Subject: Racing quadcopter for our hire fleet and shops

We run drone races on school and club fields, hire machines to the pilots and sell the same machine in our shops. We need a ready-to-fly racing quadcopter of the 250 mm class, flown through video goggles. We expect to take 300 a year. It is a middle-priced product.

Our scrutineers allow 280 mm between diagonally opposite motor shafts. It must take the two-blade 6 inch propellers we stock (5 mm bore, M5 nut), and our packs: three cells, 11.1 V, 2200 mAh, 104 x 35 x 25 mm, with XT60 and JST XH plugs. Pilots change flight controllers, so keep the usual 30.5 mm square of M3 holes.

Ready to fly with its pack, it should weigh no more than 700 g. Many pilots add a 100 g recording camera. Even then we want full thrust of at least three times the weight. A heat is 90 seconds, often flat out, and should leave a fifth of the charge. With propellers and antennas on, it must fit our cases, 400 x 400 x 180 mm inside.

Crashes are normal. A damaged corner of the frame must be replaced in the pits within 15 minutes, with hand tools and no soldering. Broken frames must not leave splinters in the grass.

Pilots set it up over USB with the pack unplugged, and the motors must stay dead then. It must sound a warning when the pack runs low, and show lights to both sides and behind. Video is on 5.8 GHz at 200 mW at most, control on 2.4 GHz. We fly in dry weather, up to 35 °C.

We understand that you mill, turn, form sheet metal, print and mould plastics and assemble electronics, and buy in castings, coatings, motors and fasteners.

---

## What a heat asks of the machine

With the recording camera I allow 0.72 kg, or 7.1 N. Three times that is 21 N, or 5.3 N a rotor. I expect about 6.6 N a rotor at full throttle, and 7.5 N on a fresh pack if nothing held its current. A third more for gusts and pull-outs gives the frame's load case: 10 N upwards at each motor.

A fifth of the charge stays in the pack, so 1.76 Ah is usable. Over 90 s that allows 70 A in all.

## Six-inch discs around a narrow body

The discs are 152 mm across and turn at the height of the electronics bay, so they must miss its posts. Motors at ±82 mm lengthwise and ±97 mm across give a diagonal of 254 mm. Front and rear discs pass just under 12 mm apart, and the tips miss the end standoffs by 4.7 mm.

| Taken | Weighed | Why it loses |
|---|---|---|
| Rotors wider apart than long | Square, same diagonal | The end standoff's face would be 73 mm from the shaft; the blade reaches 76 mm |
| H-frame, arms clamped near the ends | Arms meeting in the middle | With screws 25 mm from the middle, 102 mm of arm is free instead of 69 mm; it bends (102/69)³ = 3.2 times as far |
| Four separate arms | Arms in one piece with a plate | One bent arm scraps the plate and strips the machine |
| Pack on top | Pack underneath | It takes every landing, or needs legs over 25 mm long |
| 7075 aluminium | Carbon laminate | About 70 g lighter, but it splinters, and laminates are outside our trades |
| 3 inch propeller pitch | 4.5 inch | Current rises roughly with pitch: 17 × 1.5 = 25.5 A on a fresh pack, where the controllers stop at 15 A |

The arms lean 13° away from the middle. Set square, an arm of this length would put an inner root screw 3.9 mm from the end standoff's axis, and the two would collide.

## Arms that bend before they break

Each arm is 3 mm thick, about 24 mm wide at the root and 14 mm at the neck. Four M3 screws clamp it between two 1.2 mm plates. Across the outer root holes, ignoring help from the plates, the stress is 6 × 10 × 68.8 / (15.6 × 3²) = 29 MPa. At about 500 MPa yield, the arm takes some 170 N at the motor before it stays bent.

The plates are 50 mm wide at the waist and widen to about 71 mm over the arm roots. Nylon spacers keep them 3 mm apart at the standoffs and the board stack.

## Thrust from three cells

The propellers run directly on 2206 motors of 2,000 rpm/V. Torque is 60/(2π × 2000) = 4.8 mN m per ampere.

- Needed at full throttle: about 15 A, 72 mN m.
- The motor's ratings: 57 mN m steady at 12 A, 86 mN m peak at 18 A.

Full throttle is therefore a short-time duty for the motors. The thrust is plausible: 6.6 N needs 6.6^1.5 / √(2 × 1.2 × 0.0181) = 81 W in the air, about half of the 166 W drawn. The motors' own bearings carry the thrust.

A turned adapter joins bell and propeller. Its 3.01 mm bore centres on the 3 mm shaft, four M2 screws drive it, and an M5 lock nut clamps the hub.

## Current, signals and the bay's height

Each motor has an 18 A speed controller on foam tape. On a fresh pack four motors would draw 4 × 17 = 68 A through a 60 A XT60. The speed controllers are therefore set to hold each motor just under 15 A, so that the plug carries 60 A at most, electronics included. A heavy-copper board in the middle shares out the supply, and a 470 µF capacitor damps the surge at plugging in. The flight controller stands above that board on the 30.5 mm pattern.

Its upright plugs end 27.7 mm above the plate. A 35 mm bay leaves 7.3 mm for the wires to turn over.

The regulator and the USB socket each feed the 5 V rail through a Schottky diode, so USB cannot reach the motors' supply. The flight controller sounds a buzzer at 3.5 V a cell. Three red light boards lie between the lower plates, at both sides and the tail.

The main leads drop past a notch in the deck's tail and are tied down on the centre line. Phase wires run along each arm under a tie. The balance lead is tied to the pack's negative lead, out of the propellers' reach.

The video transmitter is tied against the metal deck, which takes its heat. The receiver's antennas rise in plastic tubes above the pack.

## Making 300 sets

Flat parts need only a program and a clamping plate, where stamping would need a die for each outline. Routing asks for rounded inside corners; the 1.7 mm camera slots set the smallest cutter. The deck's outer edges get a 0.3 mm chamfer on both faces before anodising; left square, they would cut into hands and straps.

| Pieces | Material | Process |
|---|---|---|
| Two lower plates, deck (1.2 mm), camera plate (1.5 mm), four arms (3 mm) | Aluminium 7075-T6 | Drilled, routed, anodised black |
| Eight standoffs | Aluminium 6061-T6 | Sawn from bar, faced, tapped, anodised |
| Four propeller adapters | Aluminium 7075-T6 | Turned, then drilled and counterbored |
| Power board, flight controller, speed controllers, regulator, lights | FR4 | Etched and routed; parts reflowed on all but the power board |
| Battery pad | Foam | Laser-cut |
| Two antenna tubes | PP | Sawn from tube |
| Motors, propellers, radio, camera, plugs, screws, ties | – | Bought |

## Assembly and pit repair

1. Lay wired lights, spacers and arms on the bottom plate, add the middle plate and bolt through.
2. Fit the motors, with their adapters already on.
3. Fit power board, regulator and speed controllers; solder and tie the leads.
4. Add flight controller, standoffs, camera plate, and the deck with its radio gear.
5. Fit antenna tubes, then propellers, then the pack. Plug in last.

To change an arm, take off the pack, cut the arm's tie, unscrew the motor and undo four screws. A 2 mm driver reaches the inner two through holes in the deck, so the deck and all solder joints stay.

## Check against the brief

| Target | Verdict |
|---|---|
| Diagonal 280 mm | Met: 254 mm |
| Case 400 x 400 x 180 mm | Met: 316 x 346 x 154 mm |
| 700 g | Met with the present motors: frame 205 + drives 156 + electronics 71 + pack 190 = about 620 g |
| Three times the weight | Expected with the present motors, on estimated thrust: 26.4 / 7.1 = 3.7. A recording camera at x = 78 mm moves the balance 11 mm forward, so the front pair carries 57 %: 13.2 / 0.57 / 7.1 = 3.3. To be tested with the new motors |
| 90 s, a fifth left | Charge met: with the current held to 60 A in all, 1.76 × 3600 / 60 = 105 s. Without that limit, 93 s at 17 A a motor is too close for an estimate. Motors not met: 15 A is above their 12 A steady rating; a whole heat flat out is to be tested on their replacements |
| Propeller, pack and board fits | Met: the M5 stud, 4.98 mm at most, enters the 5 mm bore, and its 13 mm take a 7 mm hub and 5 mm nut; the 104 x 35 mm pack lies on a 196 x 44 mm deck and plugs into an XT60, its JST XH left free; boards have M3 holes 30.5 mm apart |
| Recording camera, 100 g | Mass allowed for, over the front deck window; its mount isn't in the model yet, and must be drawn before the fit is tested |
| Corner changed in 15 minutes | For an arm, no soldering: met. Time: to be tested. A bent lower plate means stripping the machine: not met. Would the buyer accept a spare machine then? Until the answer is in, this stays open; if it is no, the lower plates must be divided so that a corner comes off alone. |
| No splinters | Met for the metal frame |
| Motors dead on USB, low-pack warning | Provided in the circuit; to be tested |
| Lights to sides and rear | Fitted; visibility to be tested |
| Radio bands, 200 mW | Met by the bought units: control on 2.4 GHz, video on 5.8 GHz at 200 mW at most |
| 35 °C | Not shown: the overloaded motors must be replaced first, then the whole machine tested |
| Middle price | Not costed; parts and labour at 300 a year are to be worked out before release |

Trade-offs I accept, except where marked open:

- The metal frame puts the mass above my own 550 g budget.
- Speed controllers run hot at full throttle and rely on moving air. Their temperature comes first on the first sample.
- The pack's middle lies 28 mm above that of the propeller hubs.
- The machine lands on the tips of its arm screws. Open: burred threads can jam the lock nuts in an arm change, so the tips need caps or the frame needs feet.
- The lens ends only 0.5 mm behind the plates' nose, and about 2 mm ahead of the deck. Open: it needs a guard or a longer deck against crashes.
- All studs have right-hand threads, so the lock nuts' nylon must hold where torque tends to loosen them. A nut that runs down by hand must be replaced.

## No fuse, and 15 A in 12 A motors

Besides the quick repair of a bent lower plate, two needs are missed, and the model that follows has a remedy for neither. Both hold up its release.

- There is no fuse, and the pack has no protection board. The positive main lead needs a fuse, sized to carry 60 A for a heat and clear a short. Its type and terminals, its place and the lead's new run through the bay have to be worked out.
- A heat flat out overloads the motors. Ones that carry 15 A for 90 s at 35 °C must replace them; mass and thrust ratio have to be worked out again.

design.py (build123d, millimetres) builds the pieces and their assembly, and ends with product, the parts list, where each made piece names the folder of its shop programs. Its other words: bodies: what moves as one, the first standing still; joins: how the copies of a body hold; joints: a tree, each at 0 in the pose drawn; cables: drawn only; order: each copy with the way it comes from, and how far; show: about six seconds of the product at work; in_place: wound, tied or threaded where it sits; yearly: how many are made in a year; spec: the ratings, loads, sizes and flows of such a product; drives: what moves each axis; tools: tool points with their payload; balances: it walks, flies, swims or balances. Part 1 of 2:

FILE: design.py
"""250 mm H-frame racing quadcopter. The nose is +x; the tips of the arm screws stand on z = 0."""
import math

from build123d import *


# ---- Rotor layout
MOTOR_X, MOTOR_Y = 82, 97
SWEEP, ARM_REACH = 13, 75  # the arms lean away from the middle; root screws to motor axis
CORNERS = {"front left": (1, 1), "front right": (1, -1), "rear right": (-1, -1), "rear left": (-1, 1)}
KV, VOLTS, STEADY_AMPS, PEAK_AMPS = 2000, 11.1, 12, 18

# ---- Fasteners
M2, M2_PITCH, M2_CLEAR = 2, 0.4, 2.2
M3, M3_PITCH, M3_CORE, M3_CLEAR = 3, 0.5, 2.5, 3.2
M5, M5_PITCH = 5, 0.8
LOCK_NUT_H = 4
SPACER_D = 6
TIE_W, TIE_T, TIE_HEAD = 2.5, 1, (4.5, 4.5, 3.5)

PLATE_T, ARM_T, STANDOFF_H = 1.2, 3, 35
ARM_SCREW_L = 12  # five threads stand out of each lock nut
Z_BAY = ARM_SCREW_L
Z_MIDDLE = Z_BAY - PLATE_T
Z_ARM = Z_MIDDLE - ARM_T
Z_BOTTOM = Z_ARM - PLATE_T
Z_DECK = Z_BAY + STANDOFF_H
Z_ROOF = Z_DECK + PLATE_T
PLATE_TIP, PLATE_WAIST, PLATE_LOBE = 101, 25, 36
PLATE_QUARTER = [(PLATE_TIP, 0, 20), (96, 31, 10), (57, PLATE_LOBE, 3), (52, PLATE_WAIST, 9)]  # x, y, corner radius
EDGE_SLOT_L, EDGE_SLOT_Y, EDGE_SLOT_PITCH = 19, 18, 44
TIE_SLOT_L, TIE_SLOT_Y, TIE_SLOT_XS = 10, 5.8, (35, 51)
TAIL_HOLE_X, TAIL_HOLE_D = -86, 5  # for the tail light's wires
MID_POST, END_POST = (30, 17), (91, 14)
STANDOFF_D, STANDOFF_THREAD, STANDOFF_DRILL, STANDOFF_CHAMFER = 5.5, 8, 10.5, 0.3
STACK = 30.5  # the standard 30.5 mm M3 board pattern
ROOT_ALONG, ROOT_ACROSS = 12.5, 11
ARM_HALF = [(-15.5, 0, 4), (-7, 12, 5), (58, 7, 4), (64, 13, 4), (83, 18.5, 5), (92, 8, 5)]
ARM_PAIR_XS, ARM_PAIR_GAP, ARM_PAIR_D, ARM_SINGLE_X = (18, 37.5), 6.6, 2, 28.5
ARM_TIE_X, ARM_CLIP_HOLE = 45, 8
DECK_END, DECK_HALF, DECK_BREAK = 98, 22, 0.3  # the outer edges are broken, to spare hands and straps
DECK_QUARTER = [(DECK_END, 18.5, 5), (60, DECK_HALF, 30)]
DECK_NOTCH_W, DECK_NOTCH_DEPTH, NOTCH_R = 16, 5, 1.5  # the main lead drops past the tail
DECK_WINDOWS, WINDOW_R = [(-74, 24, 22), (-43, 18, 16), (-12, 26, 16), (14, 16, 16), (78, 16, 20)], 4  # x, length, width
BOTTOM_WINDOWS = [(k * sum(TIE_SLOT_XS) / 2, 28, 16) for k in (-1, 1)]  # the cable ties are threaded through these

# ---- Camera and its plate, between the front standoffs
CAMERA_PLATE_W, CAMERA_PLATE_T, CAMERA_PLATE_R = 21, 1.5, 4
CAMERA_TAB_W, TAB_CHAMFER, TAB_RELIEF, TAB_PLAY = 6, 0.4, 1.8, 0.2  # the anodised tabs drop into their slots
CAMERA_NIP = 0.08  # the shoulders stand so much over the standoffs, and the deck screws clamp them
CAMERA_W, CAMERA_BODY, CAMERA_SCREWS, CAMERA_THREAD, LENS_HOLE = 20, 6, 15, 5.3, 14.5
LENS_THREAD, LENS_D, LENS_NECK, LENS_L = 12, 14, 5, 10  # M12 board lens; it ends behind the plates' nose

# ---- Motor 2206, bought complete and balanced; heights from the arm
MOTOR_D = 27
FOOT_D, FOOT_H, FLANGE_TOP, BOSS_D, BOSS_TOP = 25, 0.8, 2.9, 23, 3.3
MOUNT_SHORT, MOUNT_LONG = 16, 19  # the standard 16 x 19 M3 cross
LEAD_SLOT_W, LEAD_SLOT_H, LEAD_SLOT_R, LEAD_ROOF_R = 6.4, 2.4, 6, 10.5
SEAT_D, TUBE_D, MOTOR_PLAY, LEAD_IN = 11, 9.6, 0.05, 0.3
STATOR_D, STATOR_Z, STATOR_H, TEETH = 22, 4.6, 6, 12  # 0.2 mm sheets under an epoxy coat
YOKE_D, TOOTH_W, TOOTH_TIP, SLOT_MOUTH, SLOT_R = 12.6, 1.8, 0.8, 1.4, 0.25
COIL_START, COIL_TURN, COIL_BUILD, END_TURN = 6.5, 0.8, (0.7, 0.9, 1.1, 1.3), 1  # each coil is drawn as four bands
AIR_GAP = 0.25
END_RING_Z, END_RING_BORE, RING_Z, RING_TOP = 3.2, 23.6, 3.9, 11.5
RIM_TOP, BELL_CEILING, BELL_TOP, BELL_TOP_D, BELL_BORE = 12.5, 13.2, 18.3, 16, 22.8
SPOKES, SPOKE_W, POCKET_R = 7, 3, 1.3
SHAFT_D, SHAFT_END, SHAFT_TOP, SHAFT_CHAMFER = 3, -2.2, 20.3, 0.2
CLIP_D, CLIP_T = 6, 0.6

# ---- Propeller adapter
ADAPTER_D, ADAPTER_H, STUD_L, STUD_THREAD = 15.5, 3.7, 13, 9
ADAPTER_PCD, COUNTERBORE_D, COUNTERBORE_H = 10, 4, 2.2
PILOT_D, PILOT_DEPTH = SHAFT_D + 0.01, 2.5  # a slip fit on the motor's ground h6 shaft, which centres the propeller
PROP_SEAT = BELL_TOP + ADAPTER_H

# ---- Propeller 6 x 3 inch, two blades, bought
PROP_PITCH = 76  # 15 A at full throttle; a fresh pack would drive 17 A, but the speed controllers hold each motor just under 15 A
HUB_D, HUB_H, HUB_BORE, HUB_DRAFT = 14, 7, 5.1, 1
BLADE_LAND, BLADE_CAMBER, BLADE_RISE, BLADE_AHEAD = 0.6, 0.04, 5.6, 0.45
BLADE = [(4.5, 8, 3.2, 6), (10, 8.6, 2.8, 6.1), (17, 10, 2.3, 6.2), (26, 12, 1.9, 6.2), (38, 13.5, 1.6, 6.2), (50, 13, 1.35, 6.1),
         (61, 11, 1.15, 5.9), (69, 8.4, 1.05, 5.7), (73.5, 6, 1, 5.5), (76, 3, 0.9, 5.3)]  # radius, width, thickness, height of the leading edge

# ---- Boards
BOARD_T, PIN_PITCH, PIN_W, PIN_HOLE, PIN_OUT, PIN_TAIL = 1.6, 2.54, 0.64, 1, 6, 3
LOW_SPACER, HIGH_SPACER, STACK_SCREW_L = 2, 6, 20
Z_POWER = Z_BAY + LOW_SPACER
Z_CONTROL = Z_POWER + BOARD_T + HIGH_SPACER
POWER_W, POWER_LOBE_D, POWER_BLEND = 32, 11.5, 3
MAIN_PLUS, MAIN_MINUS, MAIN_HOLE = (-3.5, 2.2), (-12.6, -2.2), 3.1
BRANCH_PLUS, BRANCH_MINUS, BRANCH_HOLE = (6.5, 7.5), (13.3, 7.3), 1.6
ISLAND_R, RING_R, RING_PITCH, SMALL_HOLE = 5.7, 13.5, 4.2, 1
SMALL_PADS = {"regulator": ((ISLAND_R, 0), (RING_R, 0)), "video": ((0, 0), (RING_PITCH, RING_R)), "left light": ((0, ISLAND_R), (-RING_PITCH, RING_R)),
              "right light": ((0, -ISLAND_R), (-RING_PITCH, -RING_R)), "tail light": ((-ISLAND_R, 0), (RING_PITCH, -RING_R))}  # plus, minus
SPARE_PADS = [(0, RING_R), (0, -RING_R), (RING_R, RING_PITCH), (RING_R, -RING_PITCH)]
CAPACITOR_AT, CAPACITOR_D, CAPACITOR_L, CAPACITOR_PITCH = (-7.5, 23), 8, 11.5, 3.5  # it damps the supply, and lies left of the stack with its leads to the rear
CAPACITOR_PADS = ((-3, 7.4), (-2 * RING_PITCH, RING_R))  # plus, minus
CONTROL_W, CONTROL_R = 36, 2.5
OUTPUT_HEADER, OUTPUT_COLUMNS = (2.8, -13.4), 6
INPUT_HEADER, INPUT_SETBACK = (15.8, -6), 1.5
PLUG_L, PLUG_W, PLUG_T, PLUG_GRIP = 14, 7.7, 2.5, 0.04  # three-way servo plug, 2.54 mm pitch
SLEEVE_T = 0.3
ESC_X, ESC_Y = 49.4, 9.6  # between the standoff and the arm screws, which stay open from above
ESC_L, ESC_W, ESC_T, ESC_SLEEVE_L, ESC_SLEEVE_H = 31, 12, 1.2, 32.6, 6.4
ESC_MINUS, ESC_PLUS, ESC_SIGNAL, ESC_RETURN = (-13.5, -3.9), (-13.5, -0.4), (-14.2, 2.6), (-14.2, 4.5)
ESC_PHASE_X, ESC_PHASE_PITCH, SIGNAL_HOLE = 13.5, 3.8, 0.7
TAPE_Y, TAPE_L, TAPE_W, TAPE_T = 10.4, 28, 8, 4  # under most of the controller's length; it lifts the inner edge over the main leads
REGULATOR_X, REGULATOR_L, REGULATOR_W, REGULATOR_SLEEVE_L = 41, 30, 10, 36
REGULATOR_SLEEVE = [(REGULATOR_W / 2 + SLEEVE_T, 0, 0.4), (REGULATOR_W / 2 + SLEEVE_T, 2.1, 0.8), (2.5, 4.2, 1)]  # y, z, corner radius: shrunk on the board and its coil
FILM_T = 0.25  # insulation inside the sleeve, between the solder joints and the frame
REGULATOR_PAD_X, REGULATOR_PAD_Y, MONITOR_PAD_Y = 13.2, 1.3, -3.4
LIGHT_L, LIGHT_W, LIGHT_T, LIGHT_Y, TAIL_LIGHT_X = 32, 4.6, 0.8, 22.5, -96.5
LED_XS, LED_SIZE, LIGHT_PADS = (-12, 4, 12), (3.2, 1.6, 1.8), ((-1, 0), (-3.5, 0))
BUZZER_AT, BUZZER_D, BUZZER_H = (-17, -26), 9.6, 9
BUZZER_LOBE_D, BUZZER_BLEND = 10.6, 2  # the middle plate carries the buzzer's whole foot
RECEIVER_X, RECEIVER_SIZE, THIN_TAPE_T, THIN_TAPE_L, THIN_TAPE_W = 37, (31, 21, 9), 1, 24, 16
VIDEO_AT, VIDEO_SIZE, VIDEO_PAD_T = (45, 18), (22, 8, 16), 0.5  # on edge beside the receiver, tied up against the deck, which takes its heat
VIDEO_FINS, FIN_GAP, FIN_DEPTH = 5, 1.6, 3
Z_RECEIVER = Z_DECK - THIN_TAPE_T - RECEIVER_SIZE[2]
Z_VIDEO = Z_DECK - VIDEO_PAD_T - VIDEO_SIZE[2]

# ---- Battery and its plugs
PAD_X, PAD_L, PAD_W, PAD_T, PAD_R = -12, 86, 26, 4, 3
BATTERY_X, BATTERY_L, BATTERY_W, CELL_H, CELLS, CELL_R, BATTERY_CAP = -4, 104, 35, 8.3, 3, 2, 8
Z_BATTERY = Z_ROOF + PAD_T
STRAP_XS, STRAP_W, STRAP_T, STRAP_PLAY = (-43, 0), 19, 1.3, 1
XT60_AT, XT60_SLOPE = (-117.5, 0, 63.2), 47
XT60_W, XT60_T, XT60_PITCH, XT60_GRIP, XT60_SHROUD, XT60_NOSE, XT60_WALL, XT60_PIN = 15.6, 8, 7.2, 8, 16, 7.5, 0.8, 3.5  # XT60
XT60_PANEL, XT60_RIBS, XT60_RIB = (5.6, 10, 0.5), 7, 0.4  # the ribbed finger grips
XT60_CUP, BOOT_D, BOOT_L = 3, 5, 6  # each lead is soldered in a cup, under a shrunk boot
BALANCE_AT, BALANCE_SLOPE, BALANCE_SIZE, BALANCE_PITCH = (-86.5, -9.5, 73.5), 35, (12.4, 4.2, 7.6), 2.5  # JST XH, four ways
BALANCE_TIE_AT = (13, 5.5, 0)  # from the plug; tied to the minus lead there, it cannot reach a propeller
VIDEO_PLUG_AT, VIDEO_PLUG_SIZE = (23, 22.5, 28), (11, 3.6, 6.4)  # clear of the way to the USB socket

# ---- Antennas
MAST_X, MAST_Y, MAST_LOOP, MAST_L, MAST_LEAN, MAST_TURN = 58.5, 5, 6, 46, 16, 15
DECK_SLOT_L, DECK_SLOT_W = 4.5, 2
AERIAL_TUBE_D, AERIAL_TUBE_BORE, AERIAL_TUBE_L, AERIAL_TUBE_STARTS, AERIAL_OUTS = 3.4, 2, 70, (4.5, 1), (31, 27)
AERIAL_TIE_HEIGHTS = (14, 43)
GROMMET_OFFSET, GROMMET_HOLE, GROMMET_D, GROMMET_LIP, GROMMET_GRIP = 3.8, 4.5, 6.5, 1, 0.1
AERIAL_X, DIPOLE_X = MAST_X - GROMMET_OFFSET, MAST_X + GROMMET_OFFSET  # where the receiver's leads and the video antenna pass the deck
DIPOLE_D, DIPOLE_L, FERRULE_D, FERRULE_L = 3, 57, 5, 3  # the video antenna stands upright between the masts, its upper half above the battery
Z_DIPOLE = Z_DECK - GROMMET_LIP

# ---- Wires, over their insulation
MAIN_WIRE, BRANCH_WIRE, PHASE_WIRE, SIGNAL_WIRE, FINE_WIRE = 4, 2.2, 1.8, 1.4, 1
COAX = 1.2
LEAD_SLEEVE_X, LEAD_SLEEVE_L = 11, 8  # it runs in under the roof of the motor base's slot

ON_FLOOR = (Align.CENTER, Align.CENTER, Align.MIN)
ROOT_X = MOTOR_X - ARM_REACH * math.sin(math.radians(SWEEP))
ROOT_Y = MOTOR_Y - ARM_REACH * math.cos(math.radians(SWEEP))
ARM_PLACES = [Pos(a * ROOT_X, b * ROOT_Y) * Rot(0, 0, b * (90 - a * SWEEP)) for a, b in CORNERS.values()]
ROOT_HOLES = [(a * ROOT_ALONG / 2, b * ROOT_ACROSS / 2) for a, b in CORNERS.values()]
ARM_BOLTS = [tuple((arm * Pos(*hole)).position)[:2] for arm in ARM_PLACES for hole in ROOT_HOLES]
KEY_HOLES = [at for at in ARM_BOLTS if abs(at[1]) < DECK_HALF]  # a driver passes the deck to the inner arm screws
POSTS = [(a * x, b * y) for x, y in (MID_POST, END_POST) for a, b in CORNERS.values()]
STACK_HOLES = [(a * STACK / 2, b * STACK / 2) for a, b in CORNERS.values()]


def polar(radius, angle):
    return radius * math.cos(math.radians(angle)), radius * math.sin(math.radians(angle))


MOUNT_HOLES = [polar((MOUNT_SHORT, MOUNT_LONG)[k % 2] / 2, 45 + 90 * k) for k in range(4)]
ADAPTER_HOLES = [polar(ADAPTER_PCD / 2, 45 + 90 * k) for k in range(4)]
CAMERA_HOLES = [(k * CAMERA_SCREWS / 2, k * CAMERA_SCREWS / 2) for k in (-1, 1)]
OUTPUT_PINS = [((i - (OUTPUT_COLUMNS - 1) / 2) * PIN_PITCH, j * PIN_PITCH) for i in range(OUTPUT_COLUMNS) for j in (-1, 0, 1)]
THREE_PINS = [(0, j * PIN_PITCH) for j in (-1, 0, 1)]


def rounded_outline(corners):
    """A face through corners (x, y, radius)."""
    with BuildSketch() as outline:
        Polygon(*[c[:2] for c in corners], align=None)
        for x, y, radius in corners:
            if radius:
                fillet(outline.vertices().sort_by_distance((x, y, 0))[0], radius)
    face = outline.sketch.face()
    return face if face.normal_at().Z > 0 else -face


def mirrored(half):
    """Corners on the +y side, then their images on the -y side."""
    return half + [(x, -y, r) for x, y, r in reversed(half) if y]


def turned(profile):
    """The section (radius, z) of a round piece."""
    with BuildSketch(Plane.XZ) as section:
        Polygon(*profile, align=None)
    return section.sketch


# ---- Frame
def plate_pattern():
    """What the two lower plates share."""
    with BuildSketch() as pattern:
        add(rounded_outline(mirrored(PLATE_QUARTER + [(-x, y, r) for x, y, r in reversed(PLATE_QUARTER)])))
        with Locations(*ARM_BOLTS, *POSTS, *STACK_HOLES):
            Circle(M3_CLEAR / 2, mode=Mode.SUBTRACT)
        with GridLocations(EDGE_SLOT_PITCH, 2 * EDGE_SLOT_Y, 3, 2):
            SlotOverall(EDGE_SLOT_L, M3_CLEAR, mode=Mode.SUBTRACT)
    return pattern.sketch


def tab_slot():
    with BuildSketch() as slot:
        with Locations((END_POST[0], 0)):
            SlotCenterToCenter(CAMERA_TAB_W, CAMERA_PLATE_T + TAB_PLAY, rotation=90)
    return slot.sketch


def windows(rows):
    with BuildSketch() as openings:
        for x, length, width in rows:
            with Locations((x, 0)):
                RectangleRounded(length, width, WINDOW_R)
    return openings.sketch


def make_bottom_plate():
    with BuildPart() as plate:
        with BuildSketch():
            add(plate_pattern())
            add(windows(BOTTOM_WINDOWS), mode=Mode.SUBTRACT)
        extrude(amount=PLATE_T)
    return plate.part


def make_middle_plate():
    with BuildPart() as plate:
        with BuildSketch() as plan:
            add(plate_pattern())
            with Locations(BUZZER_AT):
                Circle(BUZZER_LOBE_D / 2)
            fillet([v for v in plan.vertices() if abs(v.Y + PLATE_WAIST) < 0.01 and abs(v.X - BUZZER_AT[0]) < BUZZER_LOBE_D], BUZZER_BLEND)
            with Locations(*[(a * x, b * TIE_SLOT_Y) for x in TIE_SLOT_XS for a, b in CORNERS.values()]):
                SlotOverall(TIE_SLOT_L, M3_CLEAR, mode=Mode.SUBTRACT)
            add(tab_slot(), mode=Mode.SUBTRACT)
            with Locations((TAIL_HOLE_X, 0)):
                Circle(TAIL_HOLE_D / 2, mode=Mode.SUBTRACT)
        extrude(amount=PLATE_T)
    return plate.part


def make_arm():
    with BuildPart() as arm:
        with BuildSketch():
            add(rounded_outline(mirrored(ARM_HALF)))
            with Locations(*ROOT_HOLES, (ARM_SINGLE_X, 0)):
                Circle(M3_CLEAR / 2, mode=Mode.SUBTRACT)
            with Locations(*[(x, k * ARM_PAIR_GAP / 2) for x in ARM_PAIR_XS for k in (-1, 1)]):
                Circle(ARM_PAIR_D / 2, mode=Mode.SUBTRACT)
            with Locations((ARM_REACH, 0)):
                Circle(ARM_CLIP_HOLE / 2, mode=Mode.SUBTRACT)
                with PolarLocations((MOUNT_SHORT + MOUNT_LONG) / 4, 4, start_angle=45):
                    SlotCenterToCenter((MOUNT_LONG - MOUNT_SHORT) / 2, M3_CLEAR, mode=Mode.SUBTRACT)
        extrude(amount=ARM_T)
    return arm.part


def make_deck():
    half = list(DECK_QUARTER)
    for x in sorted(STRAP_XS, reverse=True):  # each strap lies in a notch, flush with the battery's side
        front, rear = x + STRAP_W / 2 + STRAP_PLAY, x - STRAP_W / 2 - STRAP_PLAY
        half += [(front, DECK_HALF, NOTCH_R), (front, BATTERY_W / 2, STRAP_PLAY), (rear, BATTERY_W / 2, STRAP_PLAY), (rear, DECK_HALF, NOTCH_R)]
    half += [(-x, y, r) for x, y, r in reversed(DECK_QUARTER)]
    half += [(-DECK_END, DECK_NOTCH_W / 2, NOTCH_R), (DECK_NOTCH_DEPTH - DECK_END, DECK_NOTCH_W / 2, 2 * NOTCH_R)]
    ties = [(MAST_X, k * y) for y in (MAST_Y, MAST_Y + MAST_LOOP) for k in (-1, 1)] + [(RECEIVER_X, k * (RECEIVER_SIZE[1] + DECK_SLOT_W) / 2) for k in (-1, 1)]
    with BuildPart() as deck:
        with BuildSketch():
            add(rounded_outline(mirrored(half)))
            with Locations(*POSTS, *KEY_HOLES):
                Circle(M3_CLEAR / 2, mode=Mode.SUBTRACT)
            add(windows(DECK_WINDOWS), mode=Mode.SUBTRACT)
            with Locations(*ties, (VIDEO_AT[0], VIDEO_AT[1] - (VIDEO_SIZE[1] + DECK_SLOT_W) / 2)):
                SlotOverall(DECK_SLOT_L, DECK_SLOT_W, mode=Mode.SUBTRACT)
            with Locations((AERIAL_X, 0), (DIPOLE_X, 0)):
                Circle(GROMMET_HOLE / 2, mode=Mode.SUBTRACT)
            add(tab_slot(), mode=Mode.SUBTRACT)
        extrude(amount=PLATE_T)
        chamfer([e for k in (0, -1) for e in deck.faces().sort_by(Axis.Z)[k].outer_wire().edges()], DECK_BREAK)
    return deck.part


def make_camera_plate():
    tab, shoulder = CAMERA_TAB_W / 2, (STANDOFF_H + CAMERA_NIP) / 2
    with BuildPart() as plate:
        with BuildSketch() as plan:
            Rectangle(2 * tab, STANDOFF_H + 2 * PLATE_T)
            chamfer(plan.vertices(), TAB_CHAMFER)
            RectangleRounded(CAMERA_PLATE_W, 2 * shoulder, CAMERA_PLATE_R)
            with GridLocations(2 * tab + TAB_RELIEF, 2 * shoulder, 2, 2):  # reliefs let the shoulders seat
                SlotCenterToCenter(1, TAB_RELIEF, rotation=90, mode=Mode.SUBTRACT)
            Circle(LENS_HOLE / 2, mode=Mode.SUBTRACT)
            with Locations(*CAMERA_HOLES):
                Circle(M2_CLEAR / 2, mode=Mode.SUBTRACT)
        extrude(amount=CAMERA_PLATE_T)
    return plate.part


def drill_point(d):
    return d / 2 / math.tan(math.radians(59))


def make_standoff():
    r, c = STANDOFF_D / 2, STANDOFF_CHAMFER
    end = [(0, STANDOFF_DRILL + drill_point(M3_CORE)), (M3_CORE / 2, STANDOFF_DRILL), (M3_CORE / 2, STANDOFF_THREAD), (M3 / 2, STANDOFF_THREAD), (M3 / 2, 0), (r - c, 0), (r, c)]
    with BuildPart() as standoff:
        revolve(turned(end + [(x, STANDOFF_H - z) for x, z in reversed(end)]), Axis.Z)
    return standoff.part


def make_battery_pad():
    with BuildPart() as pad:
        with BuildSketch():
            RectangleRounded(PAD_L, PAD_W, PAD_R)
        extrude(amount=PAD_T)
    return pad.part


def make_antenna_tube():
    return ring(AERIAL_TUBE_D, AERIAL_TUBE_BORE, AERIAL_TUBE_L)


def make_motor_base():
    bore, top = SHAFT_D / 2 + MOTOR_PLAY, BELL_CEILING - MOTOR_PLAY
    with BuildPart() as base:
        revolve(turned([(bore, 0), (FOOT_D / 2, 0), (FOOT_D / 2, FOOT_H), (MOTOR_D / 2, FOOT_H), (MOTOR_D / 2, FLANGE_TOP), (BOSS_D / 2, FLANGE_TOP), (BOSS_D / 2, BOSS_TOP),
                        (SEAT_D / 2, BOSS_TOP), (SEAT_D / 2, STATOR_Z), (TUBE_D / 2, STATOR_Z), (TUBE_D / 2, top), (bore, top)]), Axis.Z)
        with BuildSketch():
            with Locations(*MOUNT_HOLES):
                Circle(M3 / 2)
            with Locations((-(LEAD_SLOT_R + LEAD_ROOF_R) / 2, 0)):  # the phase wires come down from the winding here
                RectangleRounded(LEAD_ROOF_R - LEAD_SLOT_R, LEAD_SLOT_W, LEAD_SLOT_W / 4)
        extrude(amount=BOSS_TOP, mode=Mode.SUBTRACT)
        with Locations((-MOTOR_D / 2, 0, 0)):  # and leave under a roof, which keeps them off the rotor
            Box(MOTOR_D - LEAD_SLOT_R - LEAD_ROOF_R, LEAD_SLOT_W, LEAD_SLOT_H, align=ON_FLOOR, mode=Mode.SUBTRACT)
    return base.part


def stator_slot():
    """One winding slot, on +x between two teeth, running out past the rim."""
    with BuildSketch() as slot:
        Circle(STATOR_D / 2 - TOOTH_TIP)
        Circle(YOKE_D / 2, mode=Mode.SUBTRACT)
        Polygon((0, 0), polar(STATOR_D, -180 / TEETH), polar(STATOR_D, 180 / TEETH), align=None, mode=Mode.INTERSECT)
        for side in (-1, 1):
            Rectangle(2 * STATOR_D, TOOTH_W, rotation=side * 180 / TEETH, mode=Mode.SUBTRACT)
        fillet(slot.vertices(), SLOT_R)
        with Locations((STATOR_D / 2, 0)):
            Rectangle(3 * TOOTH_TIP, SLOT_MOUTH)
    return slot.sketch


def make_lamination():
    """The whole stack, with its coat."""
    slot = stator_slot()
    with BuildPart() as lamination:
        with BuildSketch():
            Circle(STATOR_D / 2)
            Circle(TUBE_D / 2, mode=Mode.SUBTRACT)
            with PolarLocations(0, TEETH, start_angle=180 / TEETH):
                add(slot, mode=Mode.SUBTRACT)
        extrude(amount=STATOR_H)
    return lamination.part


def make_winding():
    with BuildPart() as coil:
        for k, build in enumerate(COIL_BUILD):
            with BuildSketch(Plane.YZ.offset(COIL_START + k * COIL_TURN)):
                RectangleRounded(TOOTH_W + 2 * build, STATOR_H + 2 * END_TURN + (k - 2) * 0.15, build + 0.4)
                Rectangle(TOOTH_W, STATOR_H, mode=Mode.SUBTRACT)
            extrude(amount=COIL_TURN)
    with BuildPart() as winding:
        with PolarLocations(0, TEETH):
            add(coil.part)
        with BuildSketch(Plane.XY.offset(-STATOR_H / 2 - 0.65)):  # the links between the coils, in delta
            Circle(COIL_START + COIL_TURN / 2)
            Circle(COIL_START - COIL_TURN, mode=Mode.SUBTRACT)
        extrude(amount=0.5)
    return winding.part


def bell_pocket():
    """The opening between two spokes, on +x."""
    with BuildSketch() as pocket:
        Polygon((0, 0), polar(MOTOR_D * 0.7, -180 / SPOKES), polar(MOTOR_D * 0.7, 180 / SPOKES), align=None)
        Circle(ADAPTER_D / 2, mode=Mode.SUBTRACT)
        for side in (-1, 1):
            Rectangle(2 * MOTOR_D, SPOKE_W, rotation=side * 180 / SPOKES, mode=Mode.SUBTRACT)
        fillet(pocket.vertices(), POCKET_R)
    return pocket.sketch


def make_bell():
    pocket = bell_pocket()
    with BuildPart() as bell:
        revolve(turned([(BELL_BORE / 2, RING_TOP), (MOTOR_D / 2, RING_TOP), (MOTOR_D / 2, RIM_TOP + LEAD_IN), (BELL_TOP_D / 2, BELL_TOP), (SHAFT_D / 2, BELL_TOP),
                        (SHAFT_D / 2, BELL_CEILING), (BELL_BORE / 2, BELL_CEILING)]), Axis.Z)
        with BuildSketch(Plane.XY.offset(RIM_TOP)):
            with PolarLocations(0, SPOKES):
                add(pocket)
        extrude(amount=BELL_TOP, mode=Mode.SUBTRACT)
        with BuildSketch(Plane.XY.offset(BELL_CEILING)):
            with Locations(*ADAPTER_HOLES):
                Circle(M2 / 2)
        extrude(amount=BELL_TOP, mode=Mode.SUBTRACT)
    return bell.part


def ring(outside, bore, height):
    with BuildPart() as part:
        with BuildSketch():
            Circle(outside / 2)
            Circle(bore / 2, mode=Mode.SUBTRACT)
        extrude(amount=height)
    return part.part


def make_flux_ring():
    """With its magnets."""
    return ring(MOTOR_D, STATOR_D + 2 * AIR_GAP, RING_TOP - RING_Z)


def make_end_ring():
    return ring(MOTOR_D, END_RING_BORE, RING_Z - END_RING_Z)


def make_shaft():
    """With its clip."""
    r, c = SHAFT_D / 2, SHAFT_CHAMFER
    with BuildPart() as shaft:
        revolve(turned([(0, SHAFT_END), (r - c, SHAFT_END), (r, SHAFT_END + c), (r, SHAFT_TOP - c), (r - c, SHAFT_TOP), (0, SHAFT_TOP)]), Axis.Z)
        with BuildSketch(Plane.XY.offset(-MOTOR_PLAY)):
            Circle(CLIP_D / 2)
            Polygon((0, 0), polar(CLIP_D, -35), polar(CLIP_D, 35), align=None, mode=Mode.SUBTRACT)
        extrude(amount=-CLIP_T)
    return shaft.part


# ---- Propeller and its adapter
def make_propeller_adapter():
    top, c = ADAPTER_H + STUD_L, LEAD_IN
    with BuildPart() as adapter:
        revolve(turned([(0, PILOT_DEPTH), (PILOT_D / 2, PILOT_DEPTH), (PILOT_D / 2, c), (PILOT_D / 2 + c, 0), (ADAPTER_D / 2, 0), (ADAPTER_D / 2, ADAPTER_H - c), (ADAPTER_D / 2 - c, ADAPTER_H),
                        (M5 / 2, ADAPTER_H), (M5 / 2, top - 2 * c), (M5 / 2 - 2 * c, top), (0, top)]), Axis.Z)
        with Locations(Plane.XY.offset(ADAPTER_H)):
            with Locations(*ADAPTER_HOLES):
                CounterBoreHole(M2_CLEAR / 2, COUNTERBORE_D / 2, COUNTERBORE_H)
    return adapter.part


def blade_lines(radius, width, thickness, top):
    """Mean line, back and face of the blade at one radius, each from the trailing to the leading edge."""
    rise = min(width * PROP_PITCH / (2 * math.pi * radius), BLADE_RISE, 0.65 * width)
    lines = [], [], []
    for s in (0, 0.2, 0.4, 0.6, 0.8, 0.92, 1):
        y = (s - 1 + BLADE_AHEAD) * width
        z = top - rise * (1 - s) + 4 * BLADE_CAMBER * width * s * (1 - s)
        half = (BLADE_LAND + (thickness - BLADE_LAND) * math.sin(math.pi * s ** 1.25) ** 0.7 * (s < 1)) / 2
        for line, side in zip(lines, (0, 1, -1)):
            line.append((radius, y, z + side * half))
    return lines


def blade_section(row):
    _, back, face = blade_lines(*row)
    with BuildLine() as outline:
        Spline(*back)
        Line(back[-1], face[-1])
        Spline(*reversed(face))
        Line(face[0], back[0])
    return Face(outline.wire())


def make_propeller_ccw():
    lean = HUB_H / 2 * math.tan(math.radians(HUB_DRAFT))
    with BuildPart() as blade:
        loft([blade_section(row) for row in BLADE])
    with BuildPart() as propeller:
        revolve(turned([(0, 0), (HUB_D / 2 - lean, 0), (HUB_D / 2, HUB_H / 2), (HUB_D / 2 - lean, HUB_H), (0, HUB_H)]), Axis.Z)
        with PolarLocations(0, 2):
            add(blade.part)
        Cylinder(HUB_BORE / 2, HUB_H, align=ON_FLOOR, mode=Mode.SUBTRACT)  # for the M5 stud
    return propeller.part


def make_propeller_cw():
    with BuildPart() as propeller:
        add(make_propeller_ccw())
        mirror(about=Plane.XZ, mode=Mode.REPLACE)
    return propeller.part


# ---- Boards
POWER_HOLES = ([(at, MAIN_HOLE) for at in (MAIN_PLUS, MAIN_MINUS)] + [((a * x, b * y), BRANCH_HOLE) for a, b in CORNERS.values() for x, y in (BRANCH_PLUS, BRANCH_MINUS)]
               + [(at, BRANCH_HOLE) for pads in (*SMALL_PADS.values(), SPARE_PADS) for at in pads] + [(at, SMALL_HOLE) for at in CAPACITOR_PADS])
ESC_PHASES = [(ESC_PHASE_X, k * ESC_PHASE_PITCH) for k in (-1, 0, 1)]
ESC_HOLES = [(at, BRANCH_HOLE) for at in (ESC_MINUS, ESC_PLUS, *ESC_PHASES)] + [(at, SIGNAL_HOLE) for at in (ESC_SIGNAL, ESC_RETURN)]
REGULATOR_PADS = [(a * REGULATOR_PAD_X, b * REGULATOR_PAD_Y) for a in (-1, 1) for b in (-1, 1)]  # in plus, in minus, out plus, out minus
MONITOR_PAD = (-REGULATOR_PAD_X, MONITOR_PAD_Y)
HEADER_HOLES = [(OUTPUT_HEADER[0] + x, OUTPUT_HEADER[1] + y) for x, y in OUTPUT_PINS] + [(INPUT_HEADER[0] + x, INPUT_HEADER[1] + y) for x, y in THREE_PINS]


def board(length, width, radius, thickness, holes):
    with BuildPart() as bare:
        with BuildSketch():
            RectangleRounded(length, width, radius)
            for at, d in holes:
                with Locations(at):
                    Circle(d / 2, mode=Mode.SUBTRACT)
        extrude(amount=thickness)
    return bare.part


def make_power_board():
    with BuildPart() as bare:
        with BuildSketch() as plan:
            Rectangle(POWER_W, POWER_W)
            with Locations(*STACK_HOLES):
                Circle(POWER_LOBE_D / 2)
            fillet([v for v in plan.vertices() if abs(max(abs(v.X), abs(v.Y)) - POWER_W / 2) < 0.01], POWER_BLEND)
            for at, d in [(at, M3_CLEAR) for at in STACK_HOLES] + POWER_HOLES:
                with Locations(at):
                    Circle(d / 2, mode=Mode.SUBTRACT)
        extrude(amount=BOARD_T)
    return bare.part


def make_flight_controller():
    return board(CONTROL_W, CONTROL_W, CONTROL_R, BOARD_T, [(at, M3_CLEAR) for at in STACK_HOLES] + [(at, PIN_HOLE) for at in HEADER_HOLES])


def make_speed_controller():
    return board(ESC_L, ESC_W, 1, ESC_T, ESC_HOLES)


def make_regulator():
    return board(REGULATOR_L, REGULATOR_W, 1, ESC_T, [(at, SMALL_HOLE) for at in REGULATOR_PADS] + [(MONITOR_PAD, SIGNAL_HOLE)])


def make_light_board():
    return board(LIGHT_L, LIGHT_W, 1, LIGHT_T, [])


# ---- Bought parts
def button_screw(length):
    with BuildPart() as screw:
        with BuildSketch(Plane.XZ):
            with BuildLine():
                Polyline((1.3, 1.65), (0, 1.65), (0, -length), (1.15, -length), (M3 / 2, 0.35 - length), (M3 / 2, 0), (2.85, 0), (2.85, 0.25))
                RadiusArc((2.85, 0.25), (1.3, 1.65), -3.2)
            make_face()
        revolve(axis=Axis.Z)
        with BuildSketch(Plane.XY.offset(1.65)):
            RegularPolygon(1, 6, major_radius=False)
        extrude(amount=-1.1, mode=Mode.SUBTRACT)
    return screw.part


def cap_screw(length):
    with BuildPart() as screw:
        revolve(turned([(0, -length), (0.75, -length), (M2 / 2, 0.25 - length), (M2 / 2, 0), (1.9, 0), (1.9, 1.8), (1.75, 2), (0, 2)]), Axis.Z)
        with BuildSketch(Plane.XY.offset(2)):
            RegularPolygon(0.75, 6, major_radius=False)
        extrude(amount=-1.1, mode=Mode.SUBTRACT)
    return screw.part


def nut(thread, flats, height, overall=0):
    """A hexagon nut; one with a nylon insert has a collar up to its overall height."""
    corner, c = flats / math.sqrt(3), flats / 16
    with BuildPart() as part:
        with BuildSketch():
            RegularPolygon(corner, 6)
        extrude(amount=height)
        revolve(turned([(0, 0), (flats / 2, 0), (corner + 0.01, c), (corner + 0.01, height - c), (flats / 2, height), (0, height)]), Axis.Z, mode=Mode.INTERSECT)
        if overall:
            Cylinder(0.47 * flats, overall, align=ON_FLOOR)
            fillet(part.edges().sort_by(Axis.Z)[-1], flats / 10)
        Cylinder(thread / 2, max(height, overall), align=ON_FLOOR, mode=Mode.SUBTRACT)
    return part.part


def block(length, width, height, radius=0.5):
    with BuildPart() as part:
        with BuildSketch():
            RectangleRounded(length, width, radius)
        extrude(amount=height)
    return part.part


def shrink_sleeve(length, width, height):
    """Shrunk over a board of that width, and drawn in beyond its ends."""
    stations = [(-length / 2, 0.3), (2 - length / 2, 0), (length / 2 - 2, 0), (length / 2, 0.3)]
    with BuildPart() as sleeve:
        for wall, mode in ((SLEEVE_T, Mode.ADD), (0, Mode.SUBTRACT)):
            for x, neck in stations:
                with BuildSketch(Plane.YZ.offset(x)):
                    RectangleRounded(width + 2 * wall, height + 2 * (wall - SLEEVE_T) - neck, 1.5 + wall)
            loft(ruled=True, mode=mode)
    return sleeve.part


def both_sides(half):
    """A section's corners (y, z, radius) on +y, then their images on -y."""
    return half + [(-y, z, r) for y, z, r in reversed(half)]


def make_regulator_sleeve():
    with BuildPart() as sleeve:
        with BuildSketch(Plane.YZ):
            outside = add(rounded_outline(both_sides(REGULATOR_SLEEVE)))
            offset(outside, -SLEEVE_T, mode=Mode.SUBTRACT)
        extrude(amount=REGULATOR_SLEEVE_L / 2, both=True)
    return sleeve.part


def make_lead_sleeve():
    with BuildPart() as sleeve:
        with BuildSketch(Plane.YZ):
            SlotOverall(3 * PHASE_WIRE + 2 * SLEEVE_T, PHASE_WIRE + 2 * SLEEVE_T)
            SlotOverall(3 * PHASE_WIRE, PHASE_WIRE, mode=Mode.SUBTRACT)
        extrude(amount=-LEAD_SLEEVE_L)
    return sleeve.part


def cable_tie(corners, head_at):
    """A tie drawn tight round the outline (y, z, radius), across x; its head stands on the strap at head_at."""
    bundle = rounded_outline(corners)
    with BuildPart() as tie:
        with BuildSketch(Plane.YZ):
            add(bundle)
            offset(amount=TIE_T)
            add(bundle, mode=Mode.SUBTRACT)
        extrude(amount=TIE_W / 2, both=True)
        with Locations(head_at):
            add(block(*TIE_HEAD, 0.8))
    return tie.part


def make_arm_tie():
    (x0, y0, _), (x1, y1, _) = ARM_HALF[1:3]
    half = y0 + (y1 - y0) * (ARM_TIE_X - TIE_W / 2 - x0) / (x1 - x0)
    wires = 1.5 * PHASE_WIRE
    return cable_tie([(-half, 0, 0), (half, 0, 0), (half, ARM_T, 0), (wires, ARM_T + PHASE_WIRE, 1), (-wires, ARM_T + PHASE_WIRE, 1), (-half, ARM_T, 0)],
                     Pos(0, half, ARM_T / 2 + 0.8) * Rot(-90, 0, 0))


def bay_tie(half):
    """Through two slots of the middle plate, over what lies on it; half is that section's corners (y, height, radius), from the top of its side on."""
    web, side, top = TIE_SLOT_Y - M3_CLEAR / 2, half[0][0], PLATE_T + half[-1][1]
    foot = [(web, 0, 0), (web, PLATE_T, 0), (side, PLATE_T, 0)] if side > web + 0.1 else [(web, 0, 0)]
    return cable_tie(both_sides(foot + [(y, PLATE_T + z, r) for y, z, r in half]), Pos(0, 0, top))


def deck_tie(width, depth):
    """Through the deck, round a unit that hangs under it."""
    return cable_tie(both_sides([(width / 2, -depth, 1), (width / 2, PLATE_T, 0)]), Pos(0, 0, -depth) * Rot(180, 0, 0))


def make_balance_tie():
    """Round the minus lead and the balance wires beside it."""
    r, side = MAIN_WIRE / 2, -MAIN_WIRE / 2 - FINE_WIRE
    return cable_tie([(side, -r, 0.4), (r, -r, r - 0.01), (r, r, r - 0.01), (side, r, 0.4)], Pos(0, -FINE_WIRE / 2, -r) * Rot(180, 0, 0))


MAST_PLANE = Plane((0, 0, PLATE_T + TIE_HEAD[2]), z_dir=(*polar(math.sin(math.radians(MAST_LEAN)), 90 + MAST_TURN), math.cos(math.radians(MAST_LEAN))), x_dir=(*polar(1, MAST_TURN), 0))
TUBE_OFFSET = -(TIE_T + AERIAL_TUBE_D) / 2


def make_mast_tie():
    """A tie looped through the deck, whose uncut tail carries an antenna tube."""
    near, far = DECK_SLOT_W / 2, MAST_LOOP - DECK_SLOT_W / 2
    with BuildPart() as tie:
        add(cable_tie([(near, 0, 0), (far, 0, 0), (far, PLATE_T, 0), (near, PLATE_T, 0)], Pos(0, 0, PLATE_T)))
        with BuildSketch(MAST_PLANE.offset(-1)):
            Rectangle(TIE_W, TIE_T)
        extrude(amount=MAST_L + 1)
    return tie.part


def make_antenna_tie():
    r, back = AERIAL_TUBE_D / 2, TIE_T - TUBE_OFFSET - TIE_T / 2
    return cable_tie([(-r, -r, r - 0.01), (back, -r, 0.4), (back, r, 0.4), (-r, r, r - 0.01)], Pos(0, 0.5, r + 0.3))


def make_battery():
    height = CELLS * CELL_H
    with BuildPart() as cell:
        Box(BATTERY_L - BATTERY_CAP / 2, BATTERY_W, CELL_H, align=ON_FLOOR)
        fillet(cell.edges(), CELL_R)
    with BuildPart() as pack:
        with Locations((BATTERY_CAP / 2 - BATTERY_L / 2, 0, 0)):  # the taped end, over the tabs
            Box(BATTERY_CAP, BATTERY_W - 0.4, height - 0.2, align=ON_FLOOR)
        fillet(pack.edges(), 1.5 * CELL_R)
        with Locations(*[(BATTERY_CAP / 4, 0, k * CELL_H) for k in range(CELLS)]):
            add(cell.part)
        with Locations((0, 0, CELL_H / 2)):  # the wrap sinks a little between the cells
            add(block(BATTERY_L - 1.6, BATTERY_W - 1.6, height - CELL_H, CELL_R))
    return pack.part


def make_strap():
    half, top = BATTERY_W / 2, PLATE_T + PAD_T + CELLS * CELL_H
    load = rounded_outline([(-half, 0, 0), (half, 0, 0), (half, top, CELL_R), (-half, top, CELL_R)])
    with BuildPart() as strap:
        with BuildSketch(Plane.YZ):
            add(load)
            offset(amount=STRAP_T)
            add(load, mode=Mode.SUBTRACT)
            with Locations((0, top + STRAP_T)):  # the free end, pressed down on the loop
                RectangleRounded(BATTERY_W - 2, 2 * STRAP_T - 0.4, STRAP_T / 2)
        extrude(amount=STRAP_W / 2, both=True)
    return strap.part


def xt60_section(inset):
    """The keyed outline of the XT60 housing: one end is bevelled."""
    y, z, bevel = XT60_W / 2 - inset, XT60_T / 2 - inset, 2.4 - inset / 2
    return Plane.YZ * rounded_outline([(-y, -z, 0.4), (y - bevel, -z, 0.4), (y, bevel - z, 0.4), (y, z - bevel, 0.4), (y - bevel, z, 0.4), (-y, z, 0.4)])


def xt60_poles(d, x):
    with BuildSketch(Plane.YZ.offset(x)) as poles:
        with GridLocations(XT60_PITCH, 0, 2, 1):
            Circle(d / 2)
    return poles.sketch


def xt60_grips(x):
    """What a ribbed panel takes out of each broad face."""
    length, width, depth = XT60_PANEL
    with BuildPart() as grips:
        with Locations(*[(x, -0.8, k * XT60_T / 2) for k in (-1, 1)]):
            Box(length, width, 2 * depth)
        with Locations(*[(x, -0.8, k * (XT60_T / 2 - depth)) for k in (-1, 1)]), GridLocations(length / (XT60_RIBS + 0.5), 0, XT60_RIBS, 1):
            Box(XT60_RIB, width - 2 * XT60_RIB, 1.5 * XT60_RIB, mode=Mode.SUBTRACT)
    return grips.part


def make_battery_plug():
    with BuildPart() as plug:
        extrude(xt60_section(0), -XT60_GRIP)
        extrude(xt60_section(XT60_WALL), XT60_NOSE)
        extrude(xt60_poles(XT60_PIN, 0), XT60_NOSE, mode=Mode.SUBTRACT)
        extrude(xt60_poles(MAIN_WIRE, -XT60_GRIP), XT60_CUP, mode=Mode.SUBTRACT)
        add(xt60_grips(-XT60_GRIP / 2), mode=Mode.SUBTRACT)
    return plug.part


def make_frame_plug():
    with BuildPart() as plug:
        extrude(xt60_section(0), XT60_SHROUD)
        extrude(xt60_section(XT60_WALL), XT60_NOSE, mode=Mode.SUBTRACT)
        extrude(xt60_poles(XT60_PIN, XT60_NOSE), 1 - XT60_NOSE)
        extrude(xt60_poles(MAIN_WIRE, XT60_SHROUD), -XT60_CUP, mode=Mode.SUBTRACT)
        add(xt60_grips(XT60_SHROUD - XT60_GRIP / 2), mode=Mode.SUBTRACT)
    return plug.part


def make_balance_plug():
    length, width, height = BALANCE_SIZE
    with BuildPart() as plug:
        Box(length, width, height)
        with Locations((0, 0, 0.5 - height / 2)):
            Box(length + 1, width + 1.2, 1)
        with Locations((0, -width / 2, 0)), GridLocations(3 * BALANCE_PITCH, 0, 2, 1):  # keying ribs
            Box(0.8, 1.4, height)
        with Locations((0, 0, height / 2)), GridLocations(BALANCE_PITCH, 0, CELLS + 1, 1):
            Box(1.2, 1.2, height, mode=Mode.SUBTRACT)
    return plug.part


def make_video_plug():
    length, width, height = VIDEO_PLUG_SIZE
    with BuildPart() as plug:
        Box(length, width, height)
        chamfer(plug.edges().filter_by(Axis.X), 0.4)
        with GridLocations(length / 4, width, 3, 2):
            Box(0.6, 0.6, height, mode=Mode.SUBTRACT)
    return plug.part


def make_output_header():
    with BuildPart() as header:
        Box(OUTPUT_COLUMNS * PIN_PITCH, 3 * PIN_PITCH, PIN_PITCH, align=ON_FLOOR)
        with Locations(*[(x, y, -PIN_TAIL) for x, y in OUTPUT_PINS]):
            Box(PIN_W, PIN_W, PIN_TAIL + PIN_PITCH + PIN_OUT, align=ON_FLOOR)
    return header.part


def make_input_header():
    with BuildPart() as header:
        with Locations((INPUT_SETBACK + PIN_PITCH / 2, 0, 0)):
            Box(PIN_PITCH, 3 * PIN_PITCH, PIN_PITCH, align=ON_FLOOR)
        with Locations(*[(x, y, -PIN_TAIL) for x, y in THREE_PINS]):
            Box(PIN_W, PIN_W, PIN_TAIL + (PIN_PITCH + PIN_W) / 2, align=ON_FLOOR)
        with Locations(*[(x, y, PIN_PITCH / 2) for x, y in THREE_PINS]):
            Box(INPUT_SETBACK + PIN_PITCH + PIN_OUT, PIN_W, PIN_W, align=(Align.MIN, Align.CENTER, Align.CENTER))
    return header.part


def make_servo_plug():
    with BuildPart() as plug:
        Box(PLUG_T, PLUG_W, PLUG_L, align=ON_FLOOR)
        chamfer(plug.edges().filter_by(Axis.Z).group_by(Axis.X)[-1], 0.5)
        with Locations(*THREE_PINS):
            Box(PIN_W - PLUG_GRIP, PIN_W, PIN_OUT + 0.5, align=ON_FLOOR, mode=Mode.SUBTRACT)
            with Locations((-PLUG_T / 2, 0, PLUG_L / 2)):  # latch windows
                Box(0.6, 1.4, 3, mode=Mode.SUBTRACT)
    return plug.part


def make_receiver():
    length, width, height = RECEIVER_SIZE
    with BuildPart() as receiver:
        Box(length, width, height, align=ON_FLOOR)
        fillet(receiver.edges(), 1)
        with Locations(*[(-length / 2, y, height / 2) for _, y in THREE_PINS]):
            Box(2 * PIN_OUT, PIN_W, PIN_W)
    return receiver.part


def make_video_transmitter():
    length, width, height = VIDEO_SIZE
    with BuildPart() as transmitter:
        Box(length, width, height, align=ON_FLOOR)
        fillet(transmitter.edges(), 1)
        with BuildSketch(Plane.YZ):  # cooling fins, in the slipstream
            with Locations((width / 2, height / 2)), GridLocations(0, height / VIDEO_FINS, 1, VIDEO_FINS - 1):
                Rectangle(2 * FIN_DEPTH, FIN_GAP)
        extrude(amount=length / 2, both=True, mode=Mode.SUBTRACT)
    return transmitter.part


def make_video_antenna():
    """Its ferrule stops under the grommet."""
    with BuildPart() as antenna:
        revolve(turned([(0, -FERRULE_L), (FERRULE_D / 2, -FERRULE_L), (FERRULE_D / 2, 0), (DIPOLE_D / 2, 0), (DIPOLE_D / 2, DIPOLE_L), (0, DIPOLE_L)]), Axis.Z)
        fillet(antenna.edges().sort_by(Axis.Z)[-1], DIPOLE_D / 3)
    return antenna.part


def make_grommet():
    bore, neck, lip = (DIPOLE_D - GROMMET_GRIP) / 2, GROMMET_HOLE / 2, GROMMET_D / 2
    with BuildPart() as grommet:
        revolve(turned([(bore, -GROMMET_LIP), (lip, -GROMMET_LIP), (lip, 0), (neck, 0), (neck, PLATE_T), (lip, PLATE_T), (lip, PLATE_T + GROMMET_LIP), (bore, PLATE_T + GROMMET_LIP)]), Axis.Z)
        fillet([e for k in (0, -1) for e in grommet.faces().sort_by(Axis.Z)[k].outer_wire().edges()], GROMMET_LIP / 2)
    return grommet.part

def make_camera():
    with BuildPart() as camera:
        with BuildSketch():
            RectangleRounded(CAMERA_W, CAMERA_W, 1.5)
        extrude(amount=-CAMERA_BODY)
        revolve(turned([(0, 0), (LENS_THREAD / 2, 0), (LENS_THREAD / 2, LENS_NECK), (LENS_D / 2, LENS_NECK), (LENS_D / 2, LENS_L), (LENS_D / 2 - 1.5, LENS_L),
                        (LENS_D / 4, LENS_L - 1), (0, LENS_L - 0.4)]), Axis.Z)
        with BuildSketch():
            with Locations(*CAMERA_HOLES):
                Circle(M2 / 2)
        extrude(amount=-CAMERA_THREAD, mode=Mode.SUBTRACT)
    return camera.part


def make_buzzer():
    with BuildPart() as buzzer:
        Cylinder(BUZZER_D / 2, BUZZER_H, align=ON_FLOOR)
        fillet(buzzer.edges().sort_by(Axis.Z)[-1], 0.5)
        with Locations((0, 0, BUZZER_H)):
            Hole(1, 2)
    return buzzer.part


def make_supply_capacitor():
    """Its leads leave the face at z = 0."""
    with BuildPart() as capacitor:
        Cylinder(CAPACITOR_D / 2, CAPACITOR_L, align=ON_FLOOR)
        fillet(capacitor.edges().filter_by(GeomType.CIRCLE), 0.5)
    return capacitor.part


# ---- Places
MOTORS = [arm * Pos(ARM_REACH, 0, Z_MIDDLE) for arm in ARM_PLACES]
PROPELLERS = [Pos(a * MOTOR_X, b * MOTOR_Y, Z_MIDDLE + PROP_SEAT) for a, b in CORNERS.values()]
FROM_BELOW, ALONG_X = Rot(180, 0, 0), Rot(0, 90, 0)
Z_ESC = Z_BAY + TAPE_T + ESC_SLEEVE_H / 2
ESCS = [Pos(a * ESC_X, b * ESC_Y, Z_ESC) * Rot(0, 0, 90 - 90 * a) * Rot(90 - 90 * a * b, 0, 0) for a, b in CORNERS.values()]  # the supply pads face the centre line
Z_REGULATOR = Z_BAY + SLEEVE_T + FILM_T
Z_CAPACITOR = Z_BAY + CAPACITOR_D / 2
LIGHTS = [Pos(0, LIGHT_Y, Z_ARM), Pos(0, -LIGHT_Y, Z_ARM), Pos(TAIL_LIGHT_X, 0, Z_ARM) * Rot(0, 0, 90)]
Z_PINS = Z_CONTROL + BOARD_T
PLUG_XS = [OUTPUT_HEADER[0] + x for x, y in OUTPUT_PINS if not y]
INPUT_PLUG = (INPUT_HEADER[0] + INPUT_SETBACK + PIN_PITCH, INPUT_HEADER[1], Z_PINS + PIN_PITCH / 2)
RECEIVER_PLUG = (RECEIVER_X - RECEIVER_SIZE[0] / 2, 0, Z_RECEIVER + RECEIVER_SIZE[2] / 2)
CAMERA = Pos(END_POST[0] - CAMERA_PLATE_T / 2, 0, Z_BAY + STANDOFF_H / 2) * ALONG_X * Rot(0, 0, 90)
XT60 = Pos(*XT60_AT) * Rot(0, XT60_SLOPE, 0)
BALANCE = Pos(*BALANCE_AT) * Rot(0, BALANCE_SLOPE, 0)
BALANCE_TIE = BALANCE * Pos(*BALANCE_TIE_AT)
MASTS = [Pos(MAST_X, k * MAST_Y, Z_DECK) * Rot(0, 0, 90 - 90 * k) for k in (1, -1)]
TUBES = [mast * MAST_PLANE.location * Pos(0, TUBE_OFFSET, 0) for mast in MASTS]

if __name__ == "__main__":
    arm, standoff, base, lamination, winding, bell = make_arm(), make_standoff(), make_motor_base(), make_lamination(), make_winding(), make_bell()
    flux_ring, end_ring, shaft, adapter = make_flux_ring(), make_end_ring(), make_shaft(), make_propeller_adapter()
    cap_screw_5, clockwise, anticlockwise = cap_screw(5), make_propeller_cw(), make_propeller_ccw()
    screw_6, screw_12, screw_20 = button_screw(6), button_screw(ARM_SCREW_L), button_screw(STACK_SCREW_L)
    lock_nut, propeller_nut, nylon_nut = nut(M3, 5.5, 2.4, LOCK_NUT_H), nut(M5, 8, 3.2, 5), nut(M3, 5.5, 2.4)
    plate_spacer, low_spacer, high_spacer = (ring(SPACER_D, M3_CLEAR, h) for h in (ARM_T, LOW_SPACER, HIGH_SPACER))
    esc, esc_sleeve, light, led = make_speed_controller(), shrink_sleeve(ESC_SLEEVE_L, ESC_W, ESC_SLEEVE_H), make_light_board(), block(*LED_SIZE, 0.3)
    tape, plug, strap = block(TAPE_L, TAPE_W, TAPE_T), make_servo_plug(), make_strap()
    arm_tie, mast_tie, antenna_tie, tube, lead_sleeve = make_arm_tie(), make_mast_tie(), make_antenna_tie(), make_antenna_tube(), make_lead_sleeve()
    boot, cap_screw_6, grommet = ring(BOOT_D, MAIN_WIRE, BOOT_L), cap_screw(6), make_grommet()
    assembly = Compound(children=[
        Pos(0, 0, Z_BOTTOM) * make_bottom_plate(),  # Bottom plate-1
        Pos(0, 0, Z_MIDDLE) * make_middle_plate(),  # Middle plate-1
        Pos(0, 0, Z_DECK) * make_deck(),  # Deck-1
        *[at * Pos(0, 0, Z_ARM) * arm for at in ARM_PLACES],  # Arm
        *[Pos(*at, Z_BAY) * screw_12 for at in ARM_BOLTS],  # Arm screw
        *[Pos(*at, Z_BOTTOM) * FROM_BELOW * lock_nut for at in ARM_BOLTS],  # Arm nut
        *[Pos(*at, Z_ARM) * plate_spacer for at in POSTS + STACK_HOLES],  # Plate spacer
        *[Pos(*at, Z_BAY) * standoff for at in POSTS],  # Standoff
        *[Pos(*at, Z_BOTTOM) * FROM_BELOW * screw_12 for at in POSTS],  # Standoff screw
        *[Pos(*at, Z_ROOF) * screw_6 for at in POSTS],  # Deck screw
        *[at * base for at in MOTORS],  # Motor base
        *[at * Pos(*hole, -ARM_T) * FROM_BELOW * screw_6 for at in MOTORS for hole in MOUNT_HOLES],  # Motor screw
        *[at * Pos(0, 0, STATOR_Z) * lamination for at in MOTORS],  # Stator lamination
        *[at * Pos(0, 0, STATOR_Z + STATOR_H / 2) * winding for at in MOTORS],  # Stator winding
        *[at * Pos(-LEAD_SLEEVE_X, 0, PHASE_WIRE / 2 + SLEEVE_T) * lead_sleeve for at in MOTORS],  # Lead sleeve
        *[at * bell for at in MOTORS],  # Rotor bell
        *[at * Pos(0, 0, RING_Z) * flux_ring for at in MOTORS],  # Flux ring
        *[at * Pos(0, 0, END_RING_Z) * end_ring for at in MOTORS],  # End ring
        *[at * shaft for at in MOTORS],  # Motor shaft
        *[at * Pos(0, 0, BELL_TOP) * adapter for at in MOTORS],  # Propeller adapter
        *[at * Pos(*hole, PROP_SEAT - COUNTERBORE_H) * cap_screw_5 for at in MOTORS for hole in ADAPTER_HOLES],  # Adapter screw
        *[at * clockwise for at in PROPELLERS[0::2]],  # Propeller CW
        *[at * anticlockwise for at in PROPELLERS[1::2]],  # Propeller CCW
        *[at * Pos(0, 0, HUB_H) * propeller_nut for at in PROPELLERS],  # Propeller nut
        *[at * Pos(ARM_TIE_X, 0, Z_ARM) * arm_tie for at in ARM_PLACES],  # Arm tie
        *[Pos(*at, Z_BOTTOM) * FROM_BELOW * screw_20 for at in STACK_HOLES],  # Stack screw
        *[Pos(*at, Z_BAY) * low_spacer for at in STACK_HOLES],  # Low spacer
        Pos(0, 0, Z_POWER) * make_power_board(),  # Power board-1
        Pos(*CAPACITOR_AT, Z_CAPACITOR) * ALONG_X * make_supply_capacitor(),  # Supply capacitor-1
        *[Pos(*at, Z_POWER + BOARD_T) * high_spacer for at in STACK_HOLES],  # High spacer
        Pos(0, 0, Z_CONTROL) * make_flight_controller(),  # Flight controller-1
        *[Pos(*at, Z_PINS) * nylon_nut for at in STACK_HOLES],  # Stack nut
        Pos(*OUTPUT_HEADER, Z_PINS) * make_output_header(),  # Output header-1
        Pos(*INPUT_HEADER, Z_PINS) * make_input_header(),  # Input header-1
        *[Pos(x, OUTPUT_HEADER[1], Z_PINS + PIN_PITCH) * plug for x in PLUG_XS],  # Servo plug
        Pos(*INPUT_PLUG) * ALONG_X * plug,  # Servo plug-7
        Pos(*RECEIVER_PLUG) * Rot(0, -90, 0) * plug,  # Servo plug-8
        *[Pos(a * ESC_X, b * TAPE_Y, Z_BAY) * tape for a, b in CORNERS.values()],  # Controller tape
        *[at * Pos(0, 0, -ESC_T / 2) * esc for at in ESCS],  # Speed controller
        *[at * esc_sleeve for at in ESCS],  # Controller sleeve
        Pos(REGULATOR_X, 0, Z_REGULATOR) * make_regulator(),  # Regulator-1
        Pos(REGULATOR_X, 0, Z_REGULATOR - FILM_T) * block(REGULATOR_L, REGULATOR_W - 2 * FILM_T, FILM_T),  # Insulating film-1
        Pos(REGULATOR_X, 0, Z_BAY) * make_regulator_sleeve(),  # Regulator sleeve-1
        Pos(TIE_SLOT_XS[0], 0, Z_MIDDLE) * bay_tie(REGULATOR_SLEEVE[1:]),  # Regulator tie-1
        Pos(-TIE_SLOT_XS[1], 0, Z_MIDDLE) * bay_tie([(TIE_SLOT_Y - M3_CLEAR / 2, MAIN_WIRE, MAIN_WIRE / 2)]),  # Main lead tie-1
        *[at * light for at in LIGHTS],  # Light board
        *[at * Pos(x, 0, LIGHT_T) * led for at in LIGHTS for x in LED_XS],  # Red LED
        Pos(*BUZZER_AT, Z_BAY) * make_buzzer(),  # Buzzer-1
        Pos(RECEIVER_X, 0, Z_DECK - THIN_TAPE_T) * block(THIN_TAPE_L, THIN_TAPE_W, THIN_TAPE_T),  # Receiver tape-1
        Pos(RECEIVER_X, 0, Z_RECEIVER) * make_receiver(),  # Receiver-1
        Pos(RECEIVER_X, 0, Z_DECK) * deck_tie(RECEIVER_SIZE[1], Z_DECK - Z_RECEIVER),  # Receiver tie-1
        Pos(*VIDEO_AT, Z_DECK - VIDEO_PAD_T) * block(VIDEO_SIZE[0] - 2, VIDEO_SIZE[1] - 2, VIDEO_PAD_T),  # Thermal pad-1
